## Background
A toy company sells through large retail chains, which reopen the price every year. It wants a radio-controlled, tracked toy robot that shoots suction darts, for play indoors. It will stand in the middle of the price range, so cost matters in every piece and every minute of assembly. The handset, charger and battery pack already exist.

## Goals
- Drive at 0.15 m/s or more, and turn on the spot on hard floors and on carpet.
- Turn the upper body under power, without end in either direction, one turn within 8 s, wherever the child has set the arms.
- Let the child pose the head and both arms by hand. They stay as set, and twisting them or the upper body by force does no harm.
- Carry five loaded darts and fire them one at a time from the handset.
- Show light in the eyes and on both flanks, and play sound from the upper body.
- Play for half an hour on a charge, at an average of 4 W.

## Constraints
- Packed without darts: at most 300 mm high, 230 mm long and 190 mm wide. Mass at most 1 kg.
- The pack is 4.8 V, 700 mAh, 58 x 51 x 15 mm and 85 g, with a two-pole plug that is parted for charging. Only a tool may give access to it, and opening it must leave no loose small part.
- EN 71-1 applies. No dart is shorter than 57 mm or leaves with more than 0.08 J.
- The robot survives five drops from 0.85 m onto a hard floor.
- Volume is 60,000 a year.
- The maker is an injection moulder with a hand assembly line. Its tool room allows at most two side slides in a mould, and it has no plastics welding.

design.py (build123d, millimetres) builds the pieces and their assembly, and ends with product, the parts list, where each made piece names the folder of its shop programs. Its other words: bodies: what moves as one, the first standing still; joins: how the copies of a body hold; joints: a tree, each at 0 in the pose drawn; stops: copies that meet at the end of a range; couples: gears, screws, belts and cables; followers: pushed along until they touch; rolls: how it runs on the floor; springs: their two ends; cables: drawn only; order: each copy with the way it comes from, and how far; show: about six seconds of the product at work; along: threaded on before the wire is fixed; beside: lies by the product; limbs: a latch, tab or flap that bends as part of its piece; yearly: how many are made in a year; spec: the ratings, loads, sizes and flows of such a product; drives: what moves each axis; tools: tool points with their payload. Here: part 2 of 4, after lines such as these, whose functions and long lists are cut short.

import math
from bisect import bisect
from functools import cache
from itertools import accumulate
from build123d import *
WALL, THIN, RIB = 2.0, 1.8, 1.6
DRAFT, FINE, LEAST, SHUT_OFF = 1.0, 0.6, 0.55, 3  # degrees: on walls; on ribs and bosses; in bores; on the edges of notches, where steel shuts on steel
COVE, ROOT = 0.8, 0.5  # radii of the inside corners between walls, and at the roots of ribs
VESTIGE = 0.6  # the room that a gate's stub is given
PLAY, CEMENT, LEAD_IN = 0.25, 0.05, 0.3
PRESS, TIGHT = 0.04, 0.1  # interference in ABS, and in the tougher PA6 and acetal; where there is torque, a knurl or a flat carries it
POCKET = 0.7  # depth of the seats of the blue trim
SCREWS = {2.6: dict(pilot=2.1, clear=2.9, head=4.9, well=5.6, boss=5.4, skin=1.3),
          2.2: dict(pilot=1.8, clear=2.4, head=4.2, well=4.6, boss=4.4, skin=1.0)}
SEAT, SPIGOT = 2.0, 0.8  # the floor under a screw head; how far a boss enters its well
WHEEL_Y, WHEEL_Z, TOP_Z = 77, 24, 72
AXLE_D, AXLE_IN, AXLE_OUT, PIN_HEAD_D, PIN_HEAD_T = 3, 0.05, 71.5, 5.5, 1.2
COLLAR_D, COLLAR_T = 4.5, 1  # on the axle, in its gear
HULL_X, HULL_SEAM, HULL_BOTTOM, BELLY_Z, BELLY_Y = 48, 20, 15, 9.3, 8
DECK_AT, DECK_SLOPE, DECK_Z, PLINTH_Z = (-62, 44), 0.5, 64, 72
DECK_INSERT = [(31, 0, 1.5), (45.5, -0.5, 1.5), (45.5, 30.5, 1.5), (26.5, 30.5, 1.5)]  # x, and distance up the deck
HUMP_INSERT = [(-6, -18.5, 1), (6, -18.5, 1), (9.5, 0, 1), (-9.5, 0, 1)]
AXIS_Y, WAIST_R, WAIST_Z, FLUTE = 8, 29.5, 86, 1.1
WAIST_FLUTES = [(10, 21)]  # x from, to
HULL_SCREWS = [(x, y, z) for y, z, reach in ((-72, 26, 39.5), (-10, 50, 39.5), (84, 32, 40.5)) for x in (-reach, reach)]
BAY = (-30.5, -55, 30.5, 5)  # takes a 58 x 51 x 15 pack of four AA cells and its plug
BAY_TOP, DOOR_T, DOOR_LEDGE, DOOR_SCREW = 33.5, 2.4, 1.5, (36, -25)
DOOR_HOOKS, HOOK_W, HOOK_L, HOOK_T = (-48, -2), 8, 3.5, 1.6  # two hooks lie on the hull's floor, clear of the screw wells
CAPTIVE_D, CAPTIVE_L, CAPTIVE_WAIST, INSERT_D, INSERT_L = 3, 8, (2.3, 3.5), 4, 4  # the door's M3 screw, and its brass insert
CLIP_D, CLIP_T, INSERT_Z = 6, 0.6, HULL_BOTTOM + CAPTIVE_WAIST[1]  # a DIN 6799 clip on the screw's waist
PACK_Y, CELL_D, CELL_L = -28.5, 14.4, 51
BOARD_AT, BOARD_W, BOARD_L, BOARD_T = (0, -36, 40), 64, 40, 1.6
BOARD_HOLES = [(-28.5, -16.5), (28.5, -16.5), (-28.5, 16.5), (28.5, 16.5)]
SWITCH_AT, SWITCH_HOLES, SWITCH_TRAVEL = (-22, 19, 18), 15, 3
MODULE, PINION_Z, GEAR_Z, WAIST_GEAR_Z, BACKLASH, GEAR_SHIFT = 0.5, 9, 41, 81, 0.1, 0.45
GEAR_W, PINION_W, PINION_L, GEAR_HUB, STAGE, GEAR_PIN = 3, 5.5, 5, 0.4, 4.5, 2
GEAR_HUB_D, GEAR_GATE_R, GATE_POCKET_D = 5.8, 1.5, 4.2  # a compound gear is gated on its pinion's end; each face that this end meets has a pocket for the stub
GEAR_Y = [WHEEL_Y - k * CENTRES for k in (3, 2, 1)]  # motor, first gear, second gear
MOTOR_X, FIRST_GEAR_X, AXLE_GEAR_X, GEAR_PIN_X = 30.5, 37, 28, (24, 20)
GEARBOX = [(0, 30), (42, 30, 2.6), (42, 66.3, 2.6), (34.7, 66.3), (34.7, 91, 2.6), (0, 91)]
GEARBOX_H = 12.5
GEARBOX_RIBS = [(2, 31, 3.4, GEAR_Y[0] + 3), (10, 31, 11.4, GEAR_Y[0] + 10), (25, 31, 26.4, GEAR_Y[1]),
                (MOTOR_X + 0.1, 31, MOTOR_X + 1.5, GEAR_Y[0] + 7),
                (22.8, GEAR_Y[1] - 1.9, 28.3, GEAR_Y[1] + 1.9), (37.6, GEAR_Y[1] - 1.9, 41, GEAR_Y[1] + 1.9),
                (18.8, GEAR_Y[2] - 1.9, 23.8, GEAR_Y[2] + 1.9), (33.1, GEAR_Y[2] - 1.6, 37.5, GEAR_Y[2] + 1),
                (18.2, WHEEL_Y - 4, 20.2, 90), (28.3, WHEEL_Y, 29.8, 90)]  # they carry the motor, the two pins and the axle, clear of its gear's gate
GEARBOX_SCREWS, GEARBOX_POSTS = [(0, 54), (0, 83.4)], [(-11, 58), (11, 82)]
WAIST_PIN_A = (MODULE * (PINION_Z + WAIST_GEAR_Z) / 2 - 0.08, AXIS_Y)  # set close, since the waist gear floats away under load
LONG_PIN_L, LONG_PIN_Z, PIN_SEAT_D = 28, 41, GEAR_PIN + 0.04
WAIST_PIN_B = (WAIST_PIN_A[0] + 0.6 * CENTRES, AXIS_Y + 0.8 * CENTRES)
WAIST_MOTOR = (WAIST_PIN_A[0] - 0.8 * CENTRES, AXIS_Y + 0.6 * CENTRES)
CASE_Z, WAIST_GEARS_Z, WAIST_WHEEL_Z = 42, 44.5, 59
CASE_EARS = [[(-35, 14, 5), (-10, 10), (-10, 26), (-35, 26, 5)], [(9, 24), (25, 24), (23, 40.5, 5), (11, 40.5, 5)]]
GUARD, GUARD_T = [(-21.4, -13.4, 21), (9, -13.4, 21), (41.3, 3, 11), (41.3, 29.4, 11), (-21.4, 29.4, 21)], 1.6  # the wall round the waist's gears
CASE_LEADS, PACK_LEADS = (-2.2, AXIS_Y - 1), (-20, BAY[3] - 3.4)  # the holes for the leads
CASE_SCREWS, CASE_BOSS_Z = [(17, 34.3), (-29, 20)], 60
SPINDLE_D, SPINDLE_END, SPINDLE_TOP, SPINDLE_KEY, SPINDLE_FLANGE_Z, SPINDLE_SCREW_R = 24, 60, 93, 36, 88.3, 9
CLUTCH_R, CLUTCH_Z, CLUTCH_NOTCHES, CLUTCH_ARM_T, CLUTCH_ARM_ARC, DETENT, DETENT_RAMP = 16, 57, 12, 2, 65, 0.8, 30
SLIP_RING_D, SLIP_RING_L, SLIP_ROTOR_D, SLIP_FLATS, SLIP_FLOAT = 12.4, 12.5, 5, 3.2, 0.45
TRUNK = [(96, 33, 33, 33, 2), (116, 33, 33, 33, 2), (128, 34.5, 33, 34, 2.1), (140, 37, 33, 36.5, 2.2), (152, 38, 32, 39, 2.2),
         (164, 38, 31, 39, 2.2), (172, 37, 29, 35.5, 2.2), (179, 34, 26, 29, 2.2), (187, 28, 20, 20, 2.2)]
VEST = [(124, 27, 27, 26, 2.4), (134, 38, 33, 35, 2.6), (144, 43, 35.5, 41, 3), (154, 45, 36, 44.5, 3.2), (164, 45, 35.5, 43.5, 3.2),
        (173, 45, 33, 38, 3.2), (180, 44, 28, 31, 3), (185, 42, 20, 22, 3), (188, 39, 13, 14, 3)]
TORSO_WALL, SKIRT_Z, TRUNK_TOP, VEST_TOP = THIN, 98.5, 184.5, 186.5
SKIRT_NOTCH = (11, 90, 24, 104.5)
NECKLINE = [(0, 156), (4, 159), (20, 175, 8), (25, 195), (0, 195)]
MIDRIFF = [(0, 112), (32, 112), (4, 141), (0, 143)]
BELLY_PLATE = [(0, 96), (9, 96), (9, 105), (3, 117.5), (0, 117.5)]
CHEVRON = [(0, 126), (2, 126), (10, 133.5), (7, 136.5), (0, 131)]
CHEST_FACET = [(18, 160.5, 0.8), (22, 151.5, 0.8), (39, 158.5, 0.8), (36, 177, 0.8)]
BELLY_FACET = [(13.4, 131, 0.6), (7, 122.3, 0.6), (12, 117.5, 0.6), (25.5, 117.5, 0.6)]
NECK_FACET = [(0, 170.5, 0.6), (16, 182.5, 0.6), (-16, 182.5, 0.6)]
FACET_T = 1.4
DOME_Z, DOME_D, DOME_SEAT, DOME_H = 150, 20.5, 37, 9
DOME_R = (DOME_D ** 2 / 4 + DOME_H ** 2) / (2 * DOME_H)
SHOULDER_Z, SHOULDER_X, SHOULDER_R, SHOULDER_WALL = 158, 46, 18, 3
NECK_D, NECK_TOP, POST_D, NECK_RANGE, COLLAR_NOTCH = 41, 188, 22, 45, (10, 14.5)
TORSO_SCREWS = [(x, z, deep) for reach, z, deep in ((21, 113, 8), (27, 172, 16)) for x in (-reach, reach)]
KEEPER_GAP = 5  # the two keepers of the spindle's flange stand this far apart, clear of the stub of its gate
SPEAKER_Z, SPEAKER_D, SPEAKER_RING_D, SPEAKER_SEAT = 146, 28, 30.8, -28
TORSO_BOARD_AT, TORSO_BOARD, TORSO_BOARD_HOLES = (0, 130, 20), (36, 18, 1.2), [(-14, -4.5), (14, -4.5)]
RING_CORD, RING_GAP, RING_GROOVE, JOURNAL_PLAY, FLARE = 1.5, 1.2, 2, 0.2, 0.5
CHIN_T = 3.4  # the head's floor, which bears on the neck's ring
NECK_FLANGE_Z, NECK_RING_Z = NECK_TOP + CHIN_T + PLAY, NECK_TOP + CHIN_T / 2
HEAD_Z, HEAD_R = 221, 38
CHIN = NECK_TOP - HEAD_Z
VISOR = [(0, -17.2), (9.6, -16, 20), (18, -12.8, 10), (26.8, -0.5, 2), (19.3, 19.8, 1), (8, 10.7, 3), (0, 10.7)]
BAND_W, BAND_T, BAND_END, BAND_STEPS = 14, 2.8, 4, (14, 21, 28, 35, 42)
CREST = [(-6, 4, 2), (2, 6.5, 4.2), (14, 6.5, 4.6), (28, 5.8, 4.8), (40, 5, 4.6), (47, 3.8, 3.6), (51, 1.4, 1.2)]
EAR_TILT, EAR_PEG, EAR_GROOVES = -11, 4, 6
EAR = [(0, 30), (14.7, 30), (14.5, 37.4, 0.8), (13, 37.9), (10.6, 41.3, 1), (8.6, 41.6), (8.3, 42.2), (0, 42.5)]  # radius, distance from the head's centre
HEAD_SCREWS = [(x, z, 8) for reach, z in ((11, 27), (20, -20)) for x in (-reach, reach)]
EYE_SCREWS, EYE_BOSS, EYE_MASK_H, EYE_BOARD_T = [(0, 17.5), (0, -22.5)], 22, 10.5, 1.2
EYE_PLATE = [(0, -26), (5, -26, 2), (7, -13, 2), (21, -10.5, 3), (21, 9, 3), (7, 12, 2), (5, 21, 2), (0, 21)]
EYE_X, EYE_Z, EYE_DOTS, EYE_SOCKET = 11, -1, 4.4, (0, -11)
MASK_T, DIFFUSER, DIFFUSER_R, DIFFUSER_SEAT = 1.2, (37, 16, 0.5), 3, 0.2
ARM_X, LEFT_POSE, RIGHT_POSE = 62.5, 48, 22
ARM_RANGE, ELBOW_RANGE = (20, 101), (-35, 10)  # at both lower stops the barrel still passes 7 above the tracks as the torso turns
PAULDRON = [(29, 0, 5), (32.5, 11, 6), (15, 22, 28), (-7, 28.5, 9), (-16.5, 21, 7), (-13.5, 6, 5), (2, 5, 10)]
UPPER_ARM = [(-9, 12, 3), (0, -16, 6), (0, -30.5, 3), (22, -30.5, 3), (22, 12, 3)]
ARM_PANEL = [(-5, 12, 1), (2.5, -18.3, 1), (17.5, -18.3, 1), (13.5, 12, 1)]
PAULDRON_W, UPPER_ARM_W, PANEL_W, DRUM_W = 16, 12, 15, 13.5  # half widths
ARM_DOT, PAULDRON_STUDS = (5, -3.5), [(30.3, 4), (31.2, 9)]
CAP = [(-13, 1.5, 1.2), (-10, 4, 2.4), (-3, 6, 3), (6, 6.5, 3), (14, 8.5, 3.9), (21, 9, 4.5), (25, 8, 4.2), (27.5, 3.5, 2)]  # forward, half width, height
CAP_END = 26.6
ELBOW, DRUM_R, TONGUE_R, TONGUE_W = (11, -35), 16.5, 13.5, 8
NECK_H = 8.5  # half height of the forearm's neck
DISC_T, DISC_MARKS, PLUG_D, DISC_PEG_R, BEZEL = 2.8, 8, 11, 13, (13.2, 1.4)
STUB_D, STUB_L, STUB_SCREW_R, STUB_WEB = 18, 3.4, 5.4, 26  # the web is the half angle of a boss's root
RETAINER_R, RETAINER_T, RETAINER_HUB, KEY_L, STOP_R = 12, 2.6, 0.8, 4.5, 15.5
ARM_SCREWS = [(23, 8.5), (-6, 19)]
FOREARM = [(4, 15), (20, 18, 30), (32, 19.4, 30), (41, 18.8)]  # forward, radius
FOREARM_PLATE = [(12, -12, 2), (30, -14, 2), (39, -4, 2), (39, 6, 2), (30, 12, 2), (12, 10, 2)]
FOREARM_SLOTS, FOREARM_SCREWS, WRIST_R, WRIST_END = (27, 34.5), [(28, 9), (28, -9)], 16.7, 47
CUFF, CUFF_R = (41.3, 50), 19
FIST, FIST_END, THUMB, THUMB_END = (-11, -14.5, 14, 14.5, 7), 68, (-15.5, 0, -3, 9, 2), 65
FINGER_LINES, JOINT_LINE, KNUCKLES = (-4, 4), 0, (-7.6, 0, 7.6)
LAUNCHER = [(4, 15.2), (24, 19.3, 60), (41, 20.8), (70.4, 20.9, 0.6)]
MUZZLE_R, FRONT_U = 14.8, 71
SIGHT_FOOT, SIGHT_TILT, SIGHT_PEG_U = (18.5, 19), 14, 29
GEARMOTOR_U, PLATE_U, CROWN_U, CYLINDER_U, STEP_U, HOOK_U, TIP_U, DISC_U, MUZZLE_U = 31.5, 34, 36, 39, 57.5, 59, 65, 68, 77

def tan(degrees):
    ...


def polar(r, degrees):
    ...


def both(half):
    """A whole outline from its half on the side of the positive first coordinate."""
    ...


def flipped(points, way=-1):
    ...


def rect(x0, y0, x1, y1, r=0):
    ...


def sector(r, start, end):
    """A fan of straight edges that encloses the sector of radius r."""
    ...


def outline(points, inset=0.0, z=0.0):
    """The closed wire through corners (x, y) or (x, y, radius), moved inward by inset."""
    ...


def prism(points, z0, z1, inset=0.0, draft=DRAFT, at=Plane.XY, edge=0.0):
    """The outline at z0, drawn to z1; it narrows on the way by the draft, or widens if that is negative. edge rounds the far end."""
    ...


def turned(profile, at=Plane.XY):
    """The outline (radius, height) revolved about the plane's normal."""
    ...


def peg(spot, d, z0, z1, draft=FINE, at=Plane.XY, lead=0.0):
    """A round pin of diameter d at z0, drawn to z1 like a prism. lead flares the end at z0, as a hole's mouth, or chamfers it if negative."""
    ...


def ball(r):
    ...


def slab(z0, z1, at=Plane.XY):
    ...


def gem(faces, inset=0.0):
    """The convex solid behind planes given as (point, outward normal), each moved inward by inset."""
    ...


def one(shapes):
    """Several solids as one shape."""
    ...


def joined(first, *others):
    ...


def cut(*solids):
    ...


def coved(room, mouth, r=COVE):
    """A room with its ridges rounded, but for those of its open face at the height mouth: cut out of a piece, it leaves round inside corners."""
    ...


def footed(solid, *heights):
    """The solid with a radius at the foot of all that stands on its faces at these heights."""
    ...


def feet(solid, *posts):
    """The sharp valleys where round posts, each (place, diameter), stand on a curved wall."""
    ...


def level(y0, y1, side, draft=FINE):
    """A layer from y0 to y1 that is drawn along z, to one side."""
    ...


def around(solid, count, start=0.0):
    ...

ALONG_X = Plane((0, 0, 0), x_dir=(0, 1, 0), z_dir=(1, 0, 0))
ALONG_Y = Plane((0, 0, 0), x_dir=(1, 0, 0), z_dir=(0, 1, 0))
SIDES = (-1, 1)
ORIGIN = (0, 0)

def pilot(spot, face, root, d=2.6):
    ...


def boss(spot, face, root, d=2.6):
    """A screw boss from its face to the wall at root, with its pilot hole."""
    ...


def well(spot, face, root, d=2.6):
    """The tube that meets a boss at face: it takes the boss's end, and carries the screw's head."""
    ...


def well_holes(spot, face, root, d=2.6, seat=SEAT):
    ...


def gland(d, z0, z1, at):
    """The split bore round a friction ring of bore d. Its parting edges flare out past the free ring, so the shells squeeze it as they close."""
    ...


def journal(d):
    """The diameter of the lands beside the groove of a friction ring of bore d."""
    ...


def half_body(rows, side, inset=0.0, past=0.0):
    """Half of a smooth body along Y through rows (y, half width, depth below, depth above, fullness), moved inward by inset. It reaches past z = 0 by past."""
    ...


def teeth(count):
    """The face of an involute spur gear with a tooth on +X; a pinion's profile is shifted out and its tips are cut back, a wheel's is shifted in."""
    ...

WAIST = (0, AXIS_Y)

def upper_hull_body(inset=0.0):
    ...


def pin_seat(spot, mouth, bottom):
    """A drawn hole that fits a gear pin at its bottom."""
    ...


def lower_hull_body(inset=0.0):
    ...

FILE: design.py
def door_outline():
    y0, x1, y1 = BAY[1] - DOOR_LEDGE, BAY[2] + DOOR_LEDGE, BAY[3] + DOOR_LEDGE
    x, y = DOOR_SCREW
    return [(-x1, y0, 2), (x1, y0, 2), (x1, y - 13), (x + 4.5, y - 6, 3), (x + 4.5, y + 6, 3), (x1, y + 13), (x1, y1, 2), (-x1, y1, 2)]


DOOR_EDGE, HOOK_Z = BAY[0] - DOOR_LEDGE, HULL_BOTTOM + THIN + 0.1


def hook_gates():
    """The ways of the door's hooks: up through the seat, and out through the bay's wall."""
    ways = [rect(DOOR_EDGE - 0.7, y - HOOK_W / 2 - 0.7, BAY[0] + 2, y + HOOK_W / 2 + 0.7) for y in DOOR_HOOKS]
    return [prism(points, HULL_BOTTOM - 1, HOOK_Z + HOOK_T + 1.5, draft=3) for points in ways]


def hook_rooms():
    return [prism(rect(DOOR_EDGE - HOOK_L - 1, y - HOOK_W / 2 - 0.3, DOOR_EDGE - 0.3, y + HOOK_W / 2 + 0.3), HULL_BOTTOM + THIN, HOOK_Z + HOOK_T + 1.5,
                  draft=-FINE) for y in DOOR_HOOKS]


def bay_hollows():
    """What is open from below: the battery bay, the seat of its door, the room of the clip and the hole for the insert"""
    return [prism(rect(*BAY, 1.5), HULL_BOTTOM - 1, BAY_TOP, edge=COVE), prism(door_outline(), HULL_BOTTOM - 1, HULL_BOTTOM + DOOR_T, -0.1, 0),
            peg(DOOR_SCREW, CLIP_D + 0.8, HULL_BOTTOM + DOOR_T, INSERT_Z, 0), peg(DOOR_SCREW, INSERT_D, INSERT_Z, HULL_BOTTOM + CAPTIVE_L + 1, 0), *hook_gates()]


def board_spots():
    return [(BOARD_AT[0] + x, BOARD_AT[1] + y) for x, y in BOARD_HOLES]


def switch_spots():
    return [(SWITCH_AT[0] + way * SWITCH_HOLES / 2, SWITCH_AT[1]) for way in SIDES]


def make_lower_hull():
    """The belly pan: it comes off with the tracks in place, and brings the board and the switch with it."""
    floor, roof = BELLY_Z + THIN, BAY_TOP + THIN
    with BuildPart() as hull:
        add(lower_hull_body())
        cut(coved(lower_hull_body(THIN), HULL_SEAM + THIN + 1))
        add([prism(rect(*BAY, 1.5), HULL_BOTTOM + 1, roof, -THIN), prism(door_outline(), HULL_BOTTOM + 1, HULL_BOTTOM + DOOR_T + THIN, -THIN)])
        add(peg(DOOR_SCREW, 2 * INSERT_D + 0.8, HULL_BOTTOM + 1, HULL_BOTTOM + CAPTIVE_L + 2.5))
        add([well((x, y), z, 1 + (BELLY_Z if y > BELLY_Y else HULL_BOTTOM)) for x, y, z in HULL_SCREWS])
        add(peg(WAIST_MOTOR, 4, floor - 1, CASE_Z - 27.2, 0))  # it keeps the waist motor in its socket
        add([peg(spot, SCREWS[2.2]["boss"] + 0.2, roof - 1, BOARD_AT[2]) for spot in board_spots()] + [boss(spot, SWITCH_AT[2], floor, 2.2)
            for spot in switch_spots()])
        cut(*bay_hollows(), *hook_rooms(), *(hole for x, y, z in HULL_SCREWS for hole in well_holes((x, y), z, BELLY_Z - 1)))
        cut(*(pilot(spot, BOARD_AT[2], BAY_TOP + 1, 2.2) for spot in board_spots()))
        add([prism(rect(way * 26 - 0.6, PACK_Y + CELL_L / 2 + 1, way * 26 + 0.6, BAY[3] + 0.5), HULL_BOTTOM + 5, BAY_TOP + 0.5, draft=-FINE)
             for way in SIDES])
        cut(motor_section(PLAY)(CASE_Z - 25 - PLAY, CASE_Z - 20, 0, Plane((*WAIST_MOTOR, 0))), peg(PACK_LEADS, 3.6, BAY_TOP - 1, roof + 1, 0))
        cut(prism(rect(-2 - SWITCH_TRAVEL / 2, -2, 2 + SWITCH_TRAVEL / 2, 2), BELLY_Z - 1, floor + 1, draft=0, at=Plane((*SWITCH_AT[:2], 0))))
    return hull.part


def make_battery_door():
    """Two hooks and one screw, which a clip keeps in the door; undone, the screw lifts the door off its seat"""
    with BuildPart() as door:
        with BuildSketch(Plane.XY.offset(HULL_BOTTOM)):
            add(Face(outline(door_outline(), 0.2)))
            with Locations(DOOR_SCREW):
                Circle(CAPTIVE_D / 2 + 0.1, mode=Mode.SUBTRACT)
        extrude(amount=DOOR_T)
        with BuildSketch(Plane.XY.offset(HOOK_Z)):
            with Locations(*((DOOR_EDGE + 2.5, y) for y in DOOR_HOOKS)):
                RectangleRounded(HOOK_L + 2.5, HOOK_W, 1, align=(Align.MAX, Align.CENTER))
        extrude(amount=HOOK_T)
        with BuildSketch(Plane.XY.offset(HULL_BOTTOM)):
            with Locations((0, BAY[1] + 8)), GridLocations(0, 3, 1, 3):
                SlotOverall(16, 1.4)
        extrude(amount=0.5, mode=Mode.SUBTRACT)
    return door.part


def louvres(points, count):
    """A blue plate in a pocket of the deck, stepped like overlapping tiles."""
    y0, y1 = min(p[1] for p in points), max(p[1] for p in points)
    step = (y1 - y0) / count
    tiles = [corner for k in range(count) for corner in ((y0 + k * step + (0.3 if k else -1), 2.2), (y0 + (k + 1) * step + (k == count - 1), 1.1))]
    with BuildPart() as insert:
        add(prism(points, CEMENT - POCKET, 2.4, draft=8))
        add(prism([(y1 + 1, -2), (y0 - 1, -2), *tiles], -60, 60, draft=0, at=ALONG_X), mode=Mode.INTERSECT)
    return insert.part


def make_left_deck_insert():
    return louvres(DECK_INSERT, 3)


def make_right_deck_insert():
    with BuildPart() as insert:
        add(make_left_deck_insert())
        mirror(about=Plane.YZ, mode=Mode.REPLACE)
    return insert.part


def make_hump_insert():
    return louvres(HUMP_INSERT, 3)


# ======== Drives

def motor_section(grow=0.0):
    """The can of a 130 motor: 20 round, 15 across its flats."""
    return lambda z0, z1, draft=0, at=Plane.XY: (peg(ORIGIN, 20 + 2 * grow, z0, z1, draft) & prism(rect(-12, -7.5, 12, 7.5), z0, z1, -grow,
        draft)).moved(at.location)


def gearbox_half(side):
    """Half of the case of both track drives, with z = 0 on the axles; motors, pins and axles lie in half seats.
    The lid hangs on the upper hull, and the base comes off downward."""
    (motor, first, second), pinion_end = GEAR_Y, FIRST_GEAR_X - GEAR_W - PINION_W
    can = [(motor - 7.7, 0), (motor - 7.55, side * 6.6), (motor - 4, side * 10.1), (motor + 4, side * 10.1), (motor + 7.55, side * 6.6),
           (motor + 7.7, 0), (motor, -side)]
    with BuildPart() as case:
        add(prism(both(GEARBOX), 0, side * GEARBOX_H, draft=FINE))
        room = prism(both(GEARBOX), -side, side * (GEARBOX_H - RIB), RIB, FINE, edge=COVE)
        ribs = [prism(flipped(rect(*rib), way), -side, side * (GEARBOX_H - 1), draft=-FINE) for rib in GEARBOX_RIBS for way in SIDES]
        cut(coved(room.cut(*ribs), -side, ROOT))
        for way in SIDES:
            along = lambda y, d, x0, x1: peg((y, 0), d, way * x0, way * x1, 0, ALONG_X)
            cut(prism(can, way * 5, way * (MOTOR_X - 0.5), draft=0, at=ALONG_X), along(motor, 6.1, MOTOR_X - 1, MOTOR_X + 2),
                along(WHEEL_Y, AXLE_D + PLAY, 17, 37),
                *(along(y, PIN_SEAT_D, x - 0.1, x + 16.1) for y, x in zip((first, second), GEAR_PIN_X)),
                *(along(y, GATE_POCKET_D, x, x - VESTIGE - 0.2) for y, x in ((first, pinion_end), (second, pinion_end - STAGE))))
        if side > 0:
            add([boss(spot, 0, GEARBOX_H - RIB) for spot in GEARBOX_SCREWS] + [peg(spot, 8.4, GEARBOX_H - SEAT, GEARBOX_H + SPIGOT, 0)
                for spot in GEARBOX_POSTS])
            cut(*(hole for spot in GEARBOX_POSTS for hole in well_holes(spot, GEARBOX_H, 0)),
                prism(rect(-8, motor + 4, 8, motor + 8, 1.5), GEARBOX_H - 2.5, GEARBOX_H + 1, draft=0))
        else:
            add([well(spot, 0, 1 - GEARBOX_H) for spot in GEARBOX_SCREWS])
            cut(*(hole for spot in GEARBOX_SCREWS for hole in well_holes(spot, 0, -GEARBOX_H - 1)))
    return case.part


def make_gearbox_base():
    return gearbox_half(-1)


def make_gearbox_lid():
    return gearbox_half(1)


def make_pinion():
    with BuildPart() as pinion:
        extrude(teeth(PINION_Z), amount=PINION_L, dir=(0, 0, 1))
        cut(peg(ORIGIN, GEAR_PIN - TIGHT, 0, PINION_L, 0, lead=LEAD_IN))
    return pinion.part


def web_relief(z):
    """The ring that thins a gear's web to an even wall."""
    return peg(ORIGIN, 15.6, z, z + 1.2, 0) - peg(ORIGIN, 7, z, z + 1.2, 0)


def make_compound_gear():
    with BuildPart() as gear:
        extrude(teeth(GEAR_Z), amount=GEAR_W, dir=(0, 0, 1))
        extrude(teeth(PINION_Z).moved(Pos(0, 0, GEAR_W)), amount=PINION_W, dir=(0, 0, 1))
        add(peg(ORIGIN, GEAR_HUB_D, -GEAR_HUB, 0, 0))
        cut(web_relief(0), peg(ORIGIN, GATE_POCKET_D, -GEAR_HUB, VESTIGE - GEAR_HUB, 0),
            peg(ORIGIN, GEAR_PIN + 0.15, VESTIGE - GEAR_HUB, GEAR_W + PINION_W, 0, lead=LEAD_IN))
    return gear.part


def make_axle_gear():
    with BuildPart() as gear:
        extrude(teeth(GEAR_Z), amount=GEAR_W, dir=(0, 0, 1))
        add(peg(ORIGIN, 6.2, GEAR_W, GEAR_W + 4))
        cut(web_relief(0), peg(ORIGIN, COLLAR_D + 0.2, 0, COLLAR_T, 0), peg(ORIGIN, AXLE_D - TIGHT, COLLAR_T, GEAR_W + 4, 0, lead=LEAD_IN))
    return gear.part


def make_waist_case():
    """Hangs under the deck: it holds the waist motor, the feet of both gear pins and the slip ring.
    Its wall rises to the deck, and keeps the leads out of the gears."""
    top, thrust = CASE_Z + WALL, WAIST_GEARS_Z + STAGE - GEAR_HUB - 0.1
    motor = Plane((*WAIST_MOTOR, 0))
    with BuildPart() as case:
        add([prism(GUARD, CASE_Z, PLINTH_Z - WALL - 0.5, -GUARD_T, FINE) & upper_hull_body(WALL + 0.4), *(prism(ear, CASE_Z, top) for ear in CASE_EARS)])
        cut(coved(prism(GUARD, top, PLINTH_Z, draft=-FINE), PLINTH_Z))
        add([well(spot, CASE_BOSS_Z, top - 1) for spot in CASE_SCREWS])
        add(peg(WAIST, SLIP_RING_D + 3.2, top - 1, top + 5))
        add(motor_section(1.5)(CASE_Z + 1, CASE_Z - 6, FINE, motor))
        add(footed(case.part, CASE_Z, top), mode=Mode.REPLACE)
        add(peg(WAIST_PIN_B, GEAR_HUB_D, top - 1, thrust) - peg(WAIST_PIN_A, MODULE * (GEAR_Z + 2) - 0.2, top - 1, thrust, -FINE))  # clear of the first wheel
        add([peg(spot, 4.6, CASE_Z + 1, LONG_PIN_Z - 1.3) for spot in (WAIST_PIN_A, WAIST_PIN_B)])
        cut(peg(WAIST, SLIP_RING_D + 0.2, top + 5, top, lead=LEAD_IN), motor_section(-0.03)(CASE_Z, CASE_Z - 7, -LEAST, motor))
        cut(*(hole for spot in CASE_SCREWS for hole in well_holes(spot, CASE_BOSS_Z, CASE_Z - 1)))
        cut(peg(WAIST_MOTOR, 6.1, CASE_Z, top, 0), peg(CASE_LEADS, 6, CASE_Z, top, 0))
        cut(pin_seat(WAIST_PIN_A, top, LONG_PIN_Z - 0.1), pin_seat(WAIST_PIN_B, thrust, LONG_PIN_Z - 0.1))
    return case.part


def detent(height, r=0):
    """A shallow V that stands out of the clutch's circle."""
    foot = (height + 0.6) / tan(DETENT_RAMP)
    return [(CLUTCH_R - 0.6, -foot), (CLUTCH_R + height, 0, r), (CLUTCH_R - 0.6, foot)]


def make_waist_gear():
    """A ring whose notches take the clutch's two detents."""
    with BuildPart() as gear:
        extrude(teeth(WAIST_GEAR_Z), amount=GEAR_W, dir=(0, 0, 1))
        cut(peg(ORIGIN, 2 * CLUTCH_R, 0, GEAR_W, 0), *around(prism(detent(DETENT + 0.05, 0.4), 0, GEAR_W, draft=0), CLUTCH_NOTCHES))
    return gear.part


def flatted(grow, z0, z1):
    """The end of the slip ring's rotor, with its two flats."""
    return peg(ORIGIN, SLIP_ROTOR_D + 2 * grow, z0, z1, 0) & prism(rect(-SLIP_FLATS / 2, -9, SLIP_FLATS / 2, 9), z0, z1, -grow, 0)


def make_clutch_hub():
    """Screwed under the spindle: two lands centre the waist gear, two spring arms drive it. They point opposite ways round, so it slips alike in both directions.
    Its loose slot turns the slip ring's rotor and puts no side load on it: the rotor floats 0.45 each way, the spindle and the case stray 0.3."""
    ledge, top, land = WAIST_WHEEL_Z - 0.1, WAIST_WHEEL_Z + GEAR_W, CLUTCH_R - 0.06
    arm_r, pilot_r = CLUTCH_R - 0.2, SPINDLE_D / 2 - 0.18
    fan = lambda start, end: prism(sector(20, start, end), CLUTCH_Z - 1, top + 1, draft=0)
    ring = lambda r0, r1, z1, z0=CLUTCH_Z: peg(ORIGIN, 2 * r1, z0, z1, 0) - peg(ORIGIN, 2 * r0, z0, z1, 0)
    with BuildPart() as hub:
        add(peg(ORIGIN, SPINDLE_D + 1.2, CLUTCH_Z, SPINDLE_END, 0))
        add([joined(ring(pilot_r, land, top), ring(pilot_r, CLUTCH_R + 2, ledge)) & fan(*arc)
             for arc in ((CLUTCH_ARM_ARC, 180 - CLUTCH_ARM_ARC), (200, 340))])
        add([ring(arm_r - CLUTCH_ARM_T, arm_r, top) & fan(-10, 190), *around(prism(detent(DETENT, 0.6), CLUTCH_Z, top, draft=0), 2)])
        cut(flatted(SLIP_FLOAT, CLUTCH_Z, top),
            *around(peg((SPINDLE_SCREW_R, 0), SCREWS[2.2]["clear"], CLUTCH_Z, top, 0), 2))
    return hub.part


def spindle_room():
    return peg(ORIGIN, SPINDLE_D - 2 * THIN, SPINDLE_TOP + 1, SPINDLE_END - 1)


def make_waist_spindle():
    """Runs in the hull's sleeve; its square flange is trapped between the torso halves."""
    half = SPINDLE_KEY / 2
    with BuildPart() as spindle:
        add(prism(rect(-half, -half, half, half, 4), SPINDLE_FLANGE_Z, SPINDLE_FLANGE_Z + 2.1, draft=0))
        add([peg(ORIGIN, SPINDLE_D - 0.55, SPINDLE_END, SPINDLE_FLANGE_Z, -FINE, lead=-LEAD_IN),
             peg(ORIGIN, SPINDLE_D + 3.4, SPINDLE_FLANGE_Z, WAIST_Z - 0.2, 0), peg(ORIGIN, SPINDLE_D, SPINDLE_FLANGE_Z, SPINDLE_TOP)])
        cut(spindle_room())
        add(around(peg((SPINDLE_SCREW_R, 0), SCREWS[2.2]["boss"] + 0.1, SPINDLE_END, SPINDLE_END + 8), 2))
        cut(*around(pilot((SPINDLE_SCREW_R, 0), SPINDLE_END, SPINDLE_END + 8, 2.2), 2))
    return spindle.part


# ======== Torso and head: these pieces have y up and z forward from the waist axis

RETAINER_X = SHOULDER_X - STUB_L - RETAINER_HUB


def upright(d, y0, y1):
    return peg(ORIGIN, d, y0, y1, 0, ALONG_Y)


@cache
def trunk(side, inset=0.0):
    return half_body(TRUNK, side, inset, 1 if inset else 0)


@cache
def vest(side, inset=0.0):
    return half_body(VEST, side, inset, 1.5 if inset else 0)


def through(points, inset=0.0, side=1, start=5.0, draft=-DRAFT):
    """An outline carried out through the shell on that side."""
    return prism(points, side * start, side * 55, inset, draft)


@cache
def torso_body(side, inset=0.0):
    """The parts of half the torso's form: trunk, vest, shoulders, waist ring and collar."""
    start = -side * 0.5 * bool(inset)
    layer = lambda y0, y1: prism(rect(-99, y0, 99, y1), start, side * 60, inset, FINE)
    notches = [through(flipped(rect(*SKIRT_NOTCH), way), -inset, side, 12) for way in SIDES]
    body = (trunk(side, inset) & layer(SKIRT_Z, TRUNK_TOP)).cut(*notches)
    jacket = vest(side, inset) & layer(120, VEST_TOP)
    if side > 0:
        jacket = jacket.cut(through(both(NECKLINE), -inset, start=-2), through(both(MIDRIFF), -inset),
                            peg((0, DOME_Z), DOME_D + 1 + 2 * inset, DOME_SEAT - 3, 50, -20))
    wall = inset * SHOULDER_WALL / TORSO_WALL
    shoulders = peg((SHOULDER_Z, 0), 2 * (SHOULDER_R - inset), -60, 60, 0, ALONG_X) & prism(rect(-SHOULDER_X, 0, SHOULDER_X, 300), start, side * 30,
        wall, FINE)
    waist = upright(2 * (WAIST_R - inset - 0.3 * bool(inset)), 80, 112) & layer(WAIST_Z + 0.2 - 0.2 * inset, 120)
    collar = upright(NECK_D - 2 * inset, 176, 195) & layer(170, NECK_TOP)
    return [body, jacket, shoulders, waist, collar]


def facet_pockets():
    """The seats of the five blue facets: (outline, the surface that it lies on)."""
    return [(NECK_FACET, trunk), *((flipped(points, way), surface) for points, surface in ((CHEST_FACET, vest), (BELLY_FACET, trunk))
                                   for way in SIDES)]


def speaker_holes():
    return [peg(polar(r, 360 * k / count), 2.2, SPEAKER_SEAT - 2, -45, 0, Plane((0, SPEAKER_Z, 0))) for r, count in ((0, 1), (4.8, 6), (9.6, 12))
            for k in range(count)]


def torso_bores():
    """For the neck's leads, the waist spindle and the arms' stubs."""
    return [upright(POST_D - 4, 180, 200), upright(SPINDLE_D + 3.8, 80, SPINDLE_FLANGE_Z + 1), upright(SPINDLE_D + 0.3, 80, 100),
            *(gland(STUB_D, way * 41, way * 50, ALONG_X).moved(Pos(0, SHOULDER_Z)) for way in SIDES)]


def shoulder_pad(side):
    """It lengthens a shoulder's bore inward, to the retainer; in the front shell it carries the two ribs that the retainer's lug meets"""
    face, wall, tip = RETAINER_X + PLAY, SHOULDER_X - SHOULDER_WALL + 0.8, RETAINER_X - RETAINER_T - 0.1
    near, far = RETAINER_R + 0.5, STOP_R - 0.2
    half = [(face, near), (tip, near), (tip, far), (wall, far)] if side > 0 else [(face, near), (wall, near)]
    return [(x, SHOULDER_Z + way * y) for way in SIDES for x, y in half[::way]]


def torso_board_spots():
    return [(TORSO_BOARD_AT[0] + x, TORSO_BOARD_AT[1] + y) for x, y in TORSO_BOARD_HOLES]


def torso_half(side):
    half, flange = SPINDLE_KEY / 2 + 0.3, SPINDLE_FLANGE_Z + 2.4
    keeper = both([(0, flange), (half, flange), (half, WAIST_Z + 1), (half + 1.4, WAIST_Z + 1), (half + 1.4, flange + 1.4), (0, flange + 1.4)])
    with BuildPart() as shell:
        add(torso_body(side))
        core = upright(2 * (WAIST_R - FLUTE), 80, 112)
        flutes = [prism(flipped(rect(x0, 80, x1, SKIRT_Z - 1), way), side * 6, side * 40, draft=-FINE) for x0, x1 in WAIST_FLUTES for way in SIDES]
        cut(*(flute - core for flute in flutes))
        cut(*(prism(flipped(rect(COLLAR_NOTCH[0], TRUNK_TOP + 0.3, COLLAR_NOTCH[1], NECK_TOP + 1), way), side * 12, side * 22, draft=-FINE)
              - upright(NECK_D - 1.4, 180, 195) for way in SIDES if side > 0))
        if side > 0:
            add(trunk(1, -0.9) & level(SKIRT_Z, 200, 1) & through(both(BELLY_PLATE), start=28, draft=DRAFT))
            cut(through(both(CHEVRON)) - trunk(1, 0.6), *(through(points, -0.1, start=20) - surface(1, POCKET)
                for points, surface in facet_pockets()))
        for room in torso_body(side, TORSO_WALL):
            cut(coved(room, -side * 0.5))
        add(prism(keeper, side * KEEPER_GAP / 2, side * 32, draft=-FINE) & upright(2 * WAIST_R - 3, 80, 100))
        if side > 0:
            add(peg((0, DOME_Z), DOME_D + 4, DOME_SEAT - THIN, DOME_SEAT + 1.5, -FINE) & trunk(1, 0.4))
            cut(peg((0, DOME_Z), DOME_D + 0.2, DOME_SEAT, 50), peg((0, DOME_Z), DOME_D - 5, 30, 50, 0))
            inside = [boss((x, y), z, 45) for x, y, z in TORSO_SCREWS] + [boss(spot, TORSO_BOARD_AT[2], 45, 2.2) for spot in torso_board_spots()]
        else:
            inside = [well((x, y), z, -45) for x, y, z in TORSO_SCREWS]
            inside.append(peg((0, SPEAKER_Z), SPEAKER_RING_D, SPEAKER_SEAT + 2.5, -40,
                              -DRAFT).cut(peg((0, SPEAKER_Z), SPEAKER_D + 0.1, SPEAKER_SEAT + 3, SPEAKER_SEAT, 0),
                                         peg((0, SPEAKER_Z), SPEAKER_D - 2, -20, -41, DRAFT)))
        inside += [prism(flipped(shoulder_pad(side), way), 0, side * 45, draft=-FINE) for way in SIDES]
        shoulders = peg((SHOULDER_Z, 0), 2 * SHOULDER_R - TORSO_WALL, -SHOULDER_X, SHOULDER_X, 0, ALONG_X)
        add(one(inside) - (slab(0, side * 60) - trunk(side, TORSO_WALL / 2) - vest(side, TORSO_WALL / 2) - shoulders))
        if side < 0:
            tube = SCREWS[2.6]["well"] + 2 * SCREWS[2.6]["skin"]
            fillet(feet(shell.part, ((0, SPEAKER_Z), SPEAKER_RING_D), *(((x, y), tube) for x, y, z in TORSO_SCREWS)), ROOT)
        groove = upright(2 * POST_D, NECK_RING_Z - RING_GROOVE / 2, NECK_RING_Z + RING_GROOVE / 2) - upright(POST_D, NECK_TOP, NECK_FLANGE_Z)
        add([(upright(journal(POST_D), NECK_TOP - 1, NECK_FLANGE_Z + 1) - groove) & slab(0, side * 30),
             upright(28 if side > 0 else 37, 180, 200) & level(NECK_FLANGE_Z, NECK_FLANGE_Z + 1.9, side)])
        cut(*torso_bores())
        if side < 0:
            cut(*(hole for x, y, z in TORSO_SCREWS for hole in well_holes((x, y), z, -45)), *speaker_holes())
    return shell.part


def make_torso_front():
    return torso_half(1)


def make_torso_back():
    return torso_half(-1)


def facet(points, surface):
    with BuildPart() as plate:
        add(through(points, start=20, draft=0) & surface(1, POCKET - CEMENT - FACET_T))
        cut(surface(1, POCKET - CEMENT))
    return plate.part


def make_neck_facet():
    return facet(NECK_FACET, trunk)


def make_left_chest_facet():
    return facet(CHEST_FACET, vest)


def make_left_belly_facet():
    return facet(BELLY_FACET, trunk)


def mirrored(part, plane=Plane.YZ):
    with BuildPart() as twin:
        add(part)
        mirror(about=plane, mode=Mode.REPLACE)
    return twin.part


def make_right_chest_facet():
    return mirrored(make_left_chest_facet())


def make_right_belly_facet():
    return mirrored(make_left_belly_facet())


def make_chest_dome():
    with BuildPart() as dome:
        with Locations((0, 0, DOME_H - DOME_R)):
            Sphere(DOME_R, rotation=(90, 0, 0))
            Sphere(DOME_R - THIN, rotation=(90, 0, 0), mode=Mode.SUBTRACT)
        split(bisect_by=Plane.XY)
    return dome.part


def head_body(side, inset=0.0):
    return ball(HEAD_R - inset) & prism(rect(-60, CHIN, 60, 60), -side * bool(inset), side * 50, inset * CHIN_T / THIN, FINE)


def ear_plane(way):
    return Plane((0, 0, 0), x_dir=(0, 0, 1), z_dir=(way * math.cos(math.radians(EAR_TILT)), math.sin(math.radians(EAR_TILT)), 0))


def visor_window(inset=0.0, draft=FINE):
    return prism(both(VISOR), 15, 45, inset, draft)

def neck_gland():
    return gland(POST_D, -40, -25, ALONG_Y)


def head_half(side):
    """The shells close round the torso's neck post; a shelf in the front one is the neck's stop."""
    with BuildPart() as shell:
        add(head_body(side))
        cut(head_body(side, THIN))
        if side > 0:
            shelf = level(CHIN + CHIN_T - 1, NECK_FLANGE_Z - HEAD_Z + 1.2, 1, -FINE) & prism(sector(30, -180 + NECK_RANGE, -NECK_RANGE),
                -40, 0, draft=0, at=ALONG_Y)
            inside = [*(boss((x, y), z, 40) for x, y, z in HEAD_SCREWS), *(boss(spot, EYE_BOSS, 40, 2.2) for spot in EYE_SCREWS),
                      shelf - upright(29, -40, 0)]
        else:
            inside = [well((x, y), z, -40) for x, y, z in HEAD_SCREWS]
        add([solid & ball(HEAD_R - THIN / 2) for solid in inside])
        cut(neck_gland(), upright(EAR_PEG + 0.1, 30, 40),
            *(peg(ORIGIN, EAR_PEG + 0.1, 30, 40, 0, ear_plane(way)) for way in SIDES))
        cut(*([visor_window(-0.05, 0) - ball(HEAD_R - THIN - 0.5)] if side > 0 else [hole for x, y, z in HEAD_SCREWS
            for hole in well_holes((x, y), z, -40)]))
    return shell.part


def make_head_front():
    return head_half(1)


def make_head_back():
    return head_half(-1)


def make_visor():
    """Its flange is cemented behind the window."""
    with BuildPart() as visor:
        add(ball(HEAD_R - 0.2) & visor_window())
        add(ball(HEAD_R - THIN - CEMENT) & visor_window(-1.5))
        cut(ball(HEAD_R - THIN - 1.3))
    return visor.part


def swelling(sections):
    """A smooth ridge through half-sunk ellipses, given as (plane across the ridge, half width, height)."""
    return Solid.make_loft([Wire([Edge.make_ellipse(1,
        1).transform_geometry(Matrix([[w, 0, 0, 0], [0, h, 0, 0], [0, 0, 1, 0], [0, 0, 0, 1]]))]).moved(plane.location)
                            for plane, w, h in sections])


def ear_seats():
    return [turned([(0, 30), (14.9, 30), (14.7, 37.8), (12.8, 40.7), (12.8, 45), (0, 45)], ear_plane(way)) for way in SIDES]


def make_headband():
    half, top = BAND_W / 2, HEAD_R + BAND_T
    across = lambda a: Plane(Vector(0, *polar(HEAD_R - 0.8, a)), x_dir=(1, 0, 0), z_dir=(0, *polar(1, a + 90)))
    with BuildPart() as band:
        add(turned([(30, -half - 1.5), (top - 0.9, -half + 0.2, 0.5), (top - 0.8, -3.6), (top, -3), (top, 3), (top - 0.8, 3.6),
                    (top - 0.9, half - 0.2, 0.5), (30, half + 1.5)]))
        add(prism(rect(-50, BAND_END, 50, 50), -20, 20, draft=0), mode=Mode.INTERSECT)
        for angle in BAND_STEPS:
            x, y = polar(top - 1.5, 90 - angle)
            cut(*(prism(flipped([(x, y), (x - 0.2, y + 5), (x + 9, y + 5), (x + 9, y + 9 * tan(12 - angle))], way), -12, 12, draft=0)
                  for way in SIDES))
        add(swelling([(across(a), w, h) for a, w, h in CREST]))
        cut(ball(HEAD_R + CEMENT), *ear_seats())
        add(peg(ORIGIN, EAR_PEG, HEAD_R + 1, HEAD_R - 2.5, 0, ALONG_Y))
    return band.part


def ear_room():
    return turned([(0, 30), (12.8, 30), (12.5, 36.2), (9.5, 39.7), (0, 40.6)])


def make_ear_cup():
    """Cemented to the front shell only; it laps the seam, and is prised off to open the head."""
    crown = EAR[-1][1]
    with BuildPart() as ear:
        add(turned(EAR))
        cut(ear_room(), ball(HEAD_R + CEMENT))
        cone = [(EAR[3][0] + 0.4, EAR[3][1] - 0.1), (EAR[4][0] - 0.5, EAR[4][1] - 0.1), (EAR[4][0] - 0.5, crown), (EAR[3][0] + 0.4, crown)]
        cut(*around(prism([(cone[0][0] - 0.6, cone[0][1] + 0.1), *cone[1:], cone[0]], -0.5, 0.5, draft=0, at=Plane.XZ), EAR_GROOVES))
        add([prism(rect(-3, -7, 3, 7, 2.9), crown - 1, crown + 0.8, draft=10), peg(ORIGIN, EAR_PEG, crown - 1, HEAD_R - 2.5, 0)])
        add([peg((0, way * 3.6), 3.4, crown, crown + 1.7, 15) for way in SIDES])
    return ear.part


def make_eye_mask():
    """Shows the glowing diffuser as two clusters of dots. Its posts hold the lamps 8 behind, so the outer dots get 40 per cent of the middle one's light"""
    with BuildPart() as mask:
        add(prism(both(EYE_PLATE), EYE_BOSS, EYE_BOSS - MASK_T))
        add([peg(spot, 5, EYE_BOSS - 1, EYE_BOSS - EYE_MASK_H) for spot in EYE_SCREWS])
        cut(*(peg(spot, SCREWS[2.2]["clear"], EYE_BOSS, EYE_BOSS - EYE_MASK_H, -FINE) for spot in EYE_SCREWS))
        with BuildSketch(Plane.XY.offset(EYE_BOSS - MASK_T)), Locations((0, EYE_Z)):
            RectangleRounded(DIFFUSER[0] + 0.4, DIFFUSER[1] + 0.4, DIFFUSER_R + 0.2)
        extrude(amount=DIFFUSER_SEAT, mode=Mode.SUBTRACT)
        with BuildSketch():
            with Locations((-EYE_X, EYE_Z), (EYE_X, EYE_Z)):
                Circle(0.8)
                with PolarLocations(EYE_DOTS - 1, 6), Locations((0, 0)):
                    Circle(0.8)
                with PolarLocations(EYE_DOTS + 1.8, 6, 30):
                    Circle(0.8)
        extrude(amount=EYE_BOSS, mode=Mode.SUBTRACT)
    return mask.part


def make_eye_diffuser():
    """Opal film, stuck in the mask's seat"""
    with BuildPart() as diffuser:
        with BuildSketch():
            RectangleRounded(DIFFUSER[1], DIFFUSER[0], DIFFUSER_R)
        extrude(amount=DIFFUSER[2])
    return diffuser.part


def make_eye_board():
    with BuildPart() as board:
        with BuildSketch():
            add(Face(outline(both(EYE_PLATE))))
            with Locations(*EYE_SCREWS):
                Circle(SCREWS[2.2]["clear"] / 2, mode=Mode.SUBTRACT)
        extrude(amount=EYE_BOARD_T)
    return board.part


def plain_board(width, length, thickness, holes):
    with BuildPart() as board:
        with BuildSketch():
            Rectangle(width, length)
            with Locations(*holes):
                Circle(SCREWS[2.2]["clear"] / 2, mode=Mode.SUBTRACT)
        extrude(amount=thickness)
    return board.part


def make_main_board():
    return plain_board(BOARD_W, BOARD_L, BOARD_T, BOARD_HOLES)


def make_torso_board():
    """Its four sockets face the open back of the chest: slip ring, launcher, eyes and speaker plug in before the back goes on"""
    return plain_board(*TORSO_BOARD, TORSO_BOARD_HOLES)


# ======== Arms: these pieces have x forward, y up and z to the robot's right

LUG_ANGLE = 180 - sum(ARM_RANGE) / 2
STUB_END = SHOULDER_X - STUB_L - ARM_X
AT_ELBOW = Plane((*ELBOW, 0))


def pauldron(side, inset=0.0, past=0.0):
    lean = 9 if side > 0 else 2
    return prism(PAULDRON, -side * past, side * (PAULDRON_W - inset), inset - past * tan(lean), lean, edge=max(2.3 - inset, 0))


@cache
def upper_arm_body(side, inset=0.0):
    """Half of the right upper arm's form: the outer half (1) has a raised panel, the inner one (-1) a disc against the torso."""
    past = bool(inset)
    form = lambda points, wide, edge: prism(points, -side * past, side * (wide - inset), inset, edge=0 if inset else edge)
    extra = form(ARM_PANEL, PANEL_W, 0.6) if side > 0 else peg(ORIGIN, 2 * (SHOULDER_R - 3 - inset), past, SHOULDER_X - ARM_X + inset)
    return joined(pauldron(side, inset, past), form(UPPER_ARM, UPPER_ARM_W, 2),
                  peg(ELBOW, 2 * (DRUM_R - inset), -side * past, side * (DRUM_W - inset)), extra)


def elbow_slot(side):
    """The room in which the forearm's neck swings; its ends are the elbow's stops, and lean as the neck's flanks do."""
    low, high = ELBOW_RANGE
    turn = lambda x, y, a: tuple(Vector(x, y).rotate(Axis.Z, a))[:2]
    points = [turn(6, -NECK_H, low), turn(19, -NECK_H, low), polar(24, low), polar(24, (low + high) / 2), polar(24, high), turn(19, NECK_H, high),
              turn(6, NECK_H, high)]
    return prism(points, 0, side * (TONGUE_W + PLAY), draft=SHUT_OFF, at=AT_ELBOW)


def stub_spots():
    return [polar(STUB_SCREW_R, LUG_ANGLE + way * 90) for way in SIDES]


def stub_webs(z0, z1, at=Plane.XY, grow=0.0):
    """Two sectors that tie the stub's bosses to its wall. The retainer's keys bear on their flanks: 30 N on the muzzle at a stop gives 10 MPa in their roots."""
    flank = [polar(r, STUB_WEB) for r in (STUB_SCREW_R * math.cos(math.radians(STUB_WEB)), STUB_D / 2 - 0.7)]
    points = [*flank, (STUB_D / 2 - 0.7, 0), *((x, -y) for x, y in flank[::-1])]
    return [web.moved(at.location) for web in around(prism(points, z0, z1, -grow, -FINE if grow else FINE), 2, 90)]


def stub_bore():
    return peg(ORIGIN, STUB_D - 3.4, -10, STUB_END - 1)


def upper_arm_half(side):
    thrust, wall = side * (TONGUE_W + (0 if side > 0 else RING_GAP)), side * (DRUM_W - 1)
    ring = lambda d0, d1, z: peg(ELBOW, d1, z, wall, -FINE) - peg(ELBOW, d0, z, wall)
    with BuildPart() as shell:
        add(upper_arm_body(side))
        add([ball(3.6).moved(Pos(x - 2.7, y, 0)) & slab(0, side * 9) for x, y in PAULDRON_STUDS])
        cut(upper_arm_body(side, THIN), elbow_slot(side))
        add(ring(STUB_D - 2.6, STUB_D + 4, thrust) if side < 0 else ring(STUB_D, STUB_D + 3, thrust))
        if side > 0:
            add([boss(spot, 0, PAULDRON_W - THIN) for spot in ARM_SCREWS] + [boss(ELBOW, 0, DRUM_W - THIN)])
            add(peg(ARM_DOT, BEZEL[0] + 0.3, UPPER_ARM_W - 1, PANEL_W + BEZEL[1], 2) - upper_arm_body(side, THIN))
            cut(peg(ARM_DOT, PLUG_D + 0.2, PANEL_W - POCKET, PANEL_W + 3, 0))
        else:
            add([well(spot, 0, 1 - PAULDRON_W) for spot in ARM_SCREWS] + [well(ELBOW, 0, wall), ring(STUB_D - 2.6, STUB_D - 0.1, thrust + 0.8)])
            add([peg(ORIGIN, STUB_D, 1 - PAULDRON_W, STUB_END, 0), peg(ORIGIN, journal(STUB_D), -PAULDRON_W, STUB_END + RING_GROOVE, 0)])
            cut(stub_bore(), *(hole for spot in (*ARM_SCREWS, ELBOW) for hole in well_holes(spot, 0, -PAULDRON_W - 1)))
            add([peg(spot, SCREWS[2.2]["boss"] + 0.1, STUB_END, STUB_END + 7) for spot in stub_spots()])
            add(stub_webs(STUB_END, STUB_END + 7, Plane.XY.rotated((0, 0, LUG_ANGLE))))
            cut(*(pilot(spot, STUB_END, STUB_END + 8, 2.2) for spot in stub_spots()))
        cut(*(peg((way * DISC_PEG_R, 0), 2.1, side * (DRUM_W - THIN), side * DRUM_W, 0, AT_ELBOW) for way in SIDES),
            peg(ORIGIN, 3.1, -3, 2, 0, cap_plane()))
    return shell.part


def make_right_arm_outer():
    return upper_arm_half(1)


def make_right_arm_inner():
    return upper_arm_half(-1)


def make_left_arm_outer():
    return mirrored(upper_arm_half(1), Plane.XY)


def make_left_arm_inner():
    return mirrored(upper_arm_half(-1), Plane.XY)


@cache
def pauldron_top(x):
    """The point and the outward normal of the pauldron's top at x."""
    rim = outline(PAULDRON)
    t = min((k / 600 for k in range(600) if (rim % (k / 600)).X < -0.1), key=lambda t: abs((rim @ t).X - x))
    return rim @ t, (rim % t).cross(Vector(0, 0, 1))


def cap_plane():
    return Plane(pauldron_top(8)[0], x_dir=(0, 0, 1), z_dir=(0, 1, 0))


def make_right_shoulder_cap():
    sections = [(Plane(point - normal * 1.3, x_dir=(0, 0, 1), z_dir=Vector(0, 0, 1).cross(normal)), w, h + 0.2) for x, w, h in CAP
                for point, normal in [pauldron_top(x)]]
    with BuildPart() as cap:
        add(swelling(sections))
        cut(*(pauldron(side, -CEMENT) for side in SIDES), prism([(CAP_END, 10), (40, 10), (40, 30), (CAP_END - 0.3, 30)], -20, 20, draft=0))
        add(peg(ORIGIN, 3, 1, -2.5, 0, cap_plane()))
    return cap.part


def make_left_shoulder_cap():
    return mirrored(make_right_shoulder_cap(), Plane.XY)


def make_elbow_disc():
    with BuildPart() as disc:
        with BuildSketch():
            Circle(DRUM_R - 0.15)
            Circle(PLUG_D / 2 + CEMENT, mode=Mode.SUBTRACT)
        extrude(amount=DISC_T)
        with BuildSketch(Plane.XY.offset(DISC_T)):
            with PolarLocations(DRUM_R, DISC_MARKS):
                Rectangle(3.4, 6)
        extrude(amount=1 - DISC_T, mode=Mode.SUBTRACT)
        with BuildSketch(Plane.XY.offset(DISC_T)):
            with PolarLocations(10.3, DISC_MARKS, 180 / DISC_MARKS):
                Circle(1.4)
        extrude(amount=-0.9, mode=Mode.SUBTRACT)
        add([peg((way * DISC_PEG_R, 0), 2, 0, -THIN, 0) for way in SIDES])
    return disc.part


def plug(hole):
    with BuildPart() as button:
        with BuildSketch():
            Circle(PLUG_D / 2)
            if hole:
                Circle(hole / 2, mode=Mode.SUBTRACT)
        extrude(amount=DISC_T)
        fillet(button.edges().group_by(Axis.Z)[-1].sort_by(SortBy.LENGTH)[-1], 0.6)
    return button.part


def make_arm_button():
    return plug(0)


def make_elbow_ring():
    return plug(SCREWS[2.6]["well"])


def make_shoulder_retainer():
    """Screwed on the arm's stub inside the torso: its hub closes the friction ring's groove, its lug meets the stops, and two keys bear on the stub's webs"""
    lug = (180 - ARM_RANGE[1] + ARM_RANGE[0]) / 2
    with BuildPart() as retainer:
        with BuildSketch():
            Circle(STOP_R)
            Polygon(*sector(STOP_R, -lug, lug), align=None, mode=Mode.INTERSECT)
            Circle(RETAINER_R)
            Circle(2.9, mode=Mode.SUBTRACT)
            with PolarLocations(STUB_SCREW_R, 2, 90):
                Circle(SCREWS[2.2]["clear"] / 2, mode=Mode.SUBTRACT)
        extrude(amount=RETAINER_T)
        chamfer(retainer.edges().filter_by(GeomType.CIRCLE).group_by(Axis.Z)[0].filter_by(lambda e: e.radius > RETAINER_R - 1), LEAD_IN)
        with BuildSketch():
            Circle(journal(STUB_D) / 2)
            Circle(2.9, mode=Mode.SUBTRACT)
            with PolarLocations(STUB_SCREW_R, 2, 90):
                Circle(SCREWS[2.2]["clear"] / 2, mode=Mode.SUBTRACT)
        extrude(amount=-RETAINER_HUB)
        root, end = -RETAINER_HUB, -RETAINER_HUB - KEY_L
        add(peg(ORIGIN, STUB_D - 3.8, root, end).cut(peg(ORIGIN, STUB_D - 9, root, end, -FINE), *stub_webs(root, end, grow=0.1),
            *around(peg((0, STUB_SCREW_R), SCREWS[2.2]["boss"] + 0.3, root, end, -FINE), 2)))
    return retainer.part


def barrel(profile, inset=0.0):
    """The outline (forward, radius) of a forearm, closed and turned about x; its end is slightly domed, for draft."""
    end = profile[-1]
    points = [(0, profile[0][0]), *((p[1], p[0], *p[2:]) for p in profile), (0, end[0] + end[1] * tan(3))]
    face = Face(outline([(-p[0], *p[1:]) for p in points[-2:0:-1]] + points[1:], inset)) & Face(outline(rect(0, -99, 99, 99)))
    return Solid.revolve(face.faces()[0].moved(Plane.XZ.location), 360, Axis.Z).moved(Rot(0, 0, 90)).moved(ALONG_X.location * Rot(0, 0, -90))


def forearm_body(profile, side, inset=0.0, extra=()):
    """Half of a forearm's form: the barrel, hollowed behind to clear the elbow's drum, and the tongue that enters the drum."""
    past = -side * bool(inset)
    clear = [peg(ORIGIN, 2 * (DRUM_R + 0.5 + inset), past, side * 30, -DRAFT),
             prism([(-20, 6), (13.4, 6), (17.6, 28), (-20, 28)], past, side * 30, -inset, -DRAFT)]
    shell = (joined(barrel(profile, inset), *extra) & slab(past, side * 40)).cut(*clear)
    wide = side * (TONGUE_W - inset)
    return joined(shell, peg(ORIGIN, 2 * (TONGUE_R - inset), past, wide), prism(rect(0, -NECK_H, 22, NECK_H), past, wide, inset - abs(past) * tan(SHUT_OFF), SHUT_OFF))


def tongue_window(side):
    """The way of the leads from the tongue into the upper arm"""
    return prism(sector(TONGUE_R + 1, 75, 195), -side, side * 4, -tan(SHUT_OFF), SHUT_OFF) - peg(ORIGIN, 2 * TONGUE_R - 6, -side, side * 4, 0)


def pivot_bore(side, outward):
    return peg(ORIGIN, (SCREWS[2.6]["boss"] + 0.4) if outward else (SCREWS[2.6]["well"] + 2 * SCREWS[2.6]["skin"] + 0.5), side * (TONGUE_W - 3),
               side * (TONGUE_W + 1), 0)


def fist_arm_body(side, inset=0.0):
    wrist = barrel([(36, WRIST_R), (WRIST_END, WRIST_R)], inset) & prism(rect(30, -WRIST_R + 1.5, 60, WRIST_R - 1.5), -side, side * 30, inset, FINE)
    return forearm_body(FOREARM, side, inset, [wrist])


def fist_arm_half(side):
    """The left forearm: its outer half is on the side -1."""
    with BuildPart() as shell:
        add(fist_arm_body(side))
        add((barrel(FOREARM, -1) & prism(FOREARM_PLATE, side * 9, side * 25, draft=8)) - peg(ORIGIN, 2 * DRUM_R + 3, 0, side * 30, -DRAFT))
        cut(*(prism(rect(x - 1.3, -25, x + 1.3, -15.5), -side, side * 20, draft=-FINE) - barrel(FOREARM, 0.8) for x in FOREARM_SLOTS))
        cut(coved(fist_arm_body(side, THIN), -side), pivot_bore(side, side < 0))
        inside = [(well if side > 0 else boss)(spot, 0, side * 25, 2.2) for spot in FOREARM_SCREWS]
        add([solid & barrel(FOREARM, THIN / 2) for solid in inside])
        if side > 0:
            cut(*(hole for spot in FOREARM_SCREWS for hole in well_holes(spot, 0, 25, 2.2)))
    return shell.part


def make_left_forearm_inner():
    return fist_arm_half(1)


def make_left_forearm_outer():
    return fist_arm_half(-1)


def hand(inset=0.0):
    """The clenched fingers, with z forward and x outward."""
    block = prism(rect(*FIST), CUFF[1] - 3, FIST_END - inset, inset, 6, edge=4.5 - inset)
    return block & gem([((FIST[2] - 1.5, 0, FIST_END - 7), (1, 0, 1.15)), ((FIST[0], 0, FIST_END - 5), (-1, 0, 1))], inset)


def fist_room(inset):
    cuff = peg(ORIGIN, 2 * (CUFF_R - inset), CUFF[0] - 1, CUFF[1] - inset, FINE)
    return joined(cuff, hand(inset), prism(rect(*THUMB), CUFF[1] - 3, THUMB_END - inset, inset, 3))


def knuckle_studs():
    """A row on the back of the hand, and a row on the knuckles."""
    back = Plane((FIST[2], 0, CUFF[1] + 5.5), x_dir=(0, 1, 0), z_dir=(1, 0, 0))
    knuckle = Plane((FIST[2] - 5.5, 0, FIST_END - 3.5), x_dir=(0, 1, 0), z_dir=(1, 0, 1.15))
    return [*(peg((y, 0), 6.2, -3, -0.1, 20, back) for y in KNUCKLES), *(peg((0.9 * y, 0), 6.6, -1.3, 0.6, 45, knuckle) for y in KNUCKLES)]


def make_fist():
    """Its cuff goes over the wrist of both forearm shells, and the wrist's flats clock it."""
    with BuildPart() as fist:
        add(hand())
        cut(*(prism(rect(-30, y - 0.5, 30, y + 0.5), CUFF[1], FIST_END + 1, draft=-FINE) - hand(0.6) for y in FINGER_LINES))
        cut(prism(rect(JOINT_LINE - 0.5, -30, JOINT_LINE + 0.5, 30), FIST_END - 0.6, FIST_END + 1, draft=-FINE))
        add([turned([(0, CUFF[0]), (CUFF_R, CUFF[0]), (CUFF_R - 0.2, CUFF[1] - 1.2, 0.8), (CUFF_R - 2.4, CUFF[1] - 1), (CUFF_R - 2.6, CUFF[1]),
                     (0, CUFF[1])]),
             prism(rect(*THUMB), CUFF[1] - 1.5, THUMB_END, draft=3, edge=1.5), *knuckle_studs()])
        socket = peg(ORIGIN, 2 * WRIST_R + 0.3, CUFF[0] - 1, WRIST_END + 0.9) & prism(rect(-30, 1.4 - WRIST_R, 30, WRIST_R - 1.4), CUFF[0] - 1,
            CUFF[1], -0.1, FINE)
        cut(socket, hand(WALL), prism(rect(*THUMB), CUFF[1] - 3, THUMB_END - THIN, THIN, 3))
    return fist.part


def launcher_body(side, inset=0.0):
    return forearm_body(LAUNCHER, side, inset)


def muzzle_hole():
    return peg(ORIGIN, 2 * MUZZLE_R, DISC_U - 2, FRONT_U + 3, 0, ALONG_X)


def sight_hole():
    return peg((SIGHT_PEG_U, 0), 3.1, 16, 25, 0, ALONG_Y)
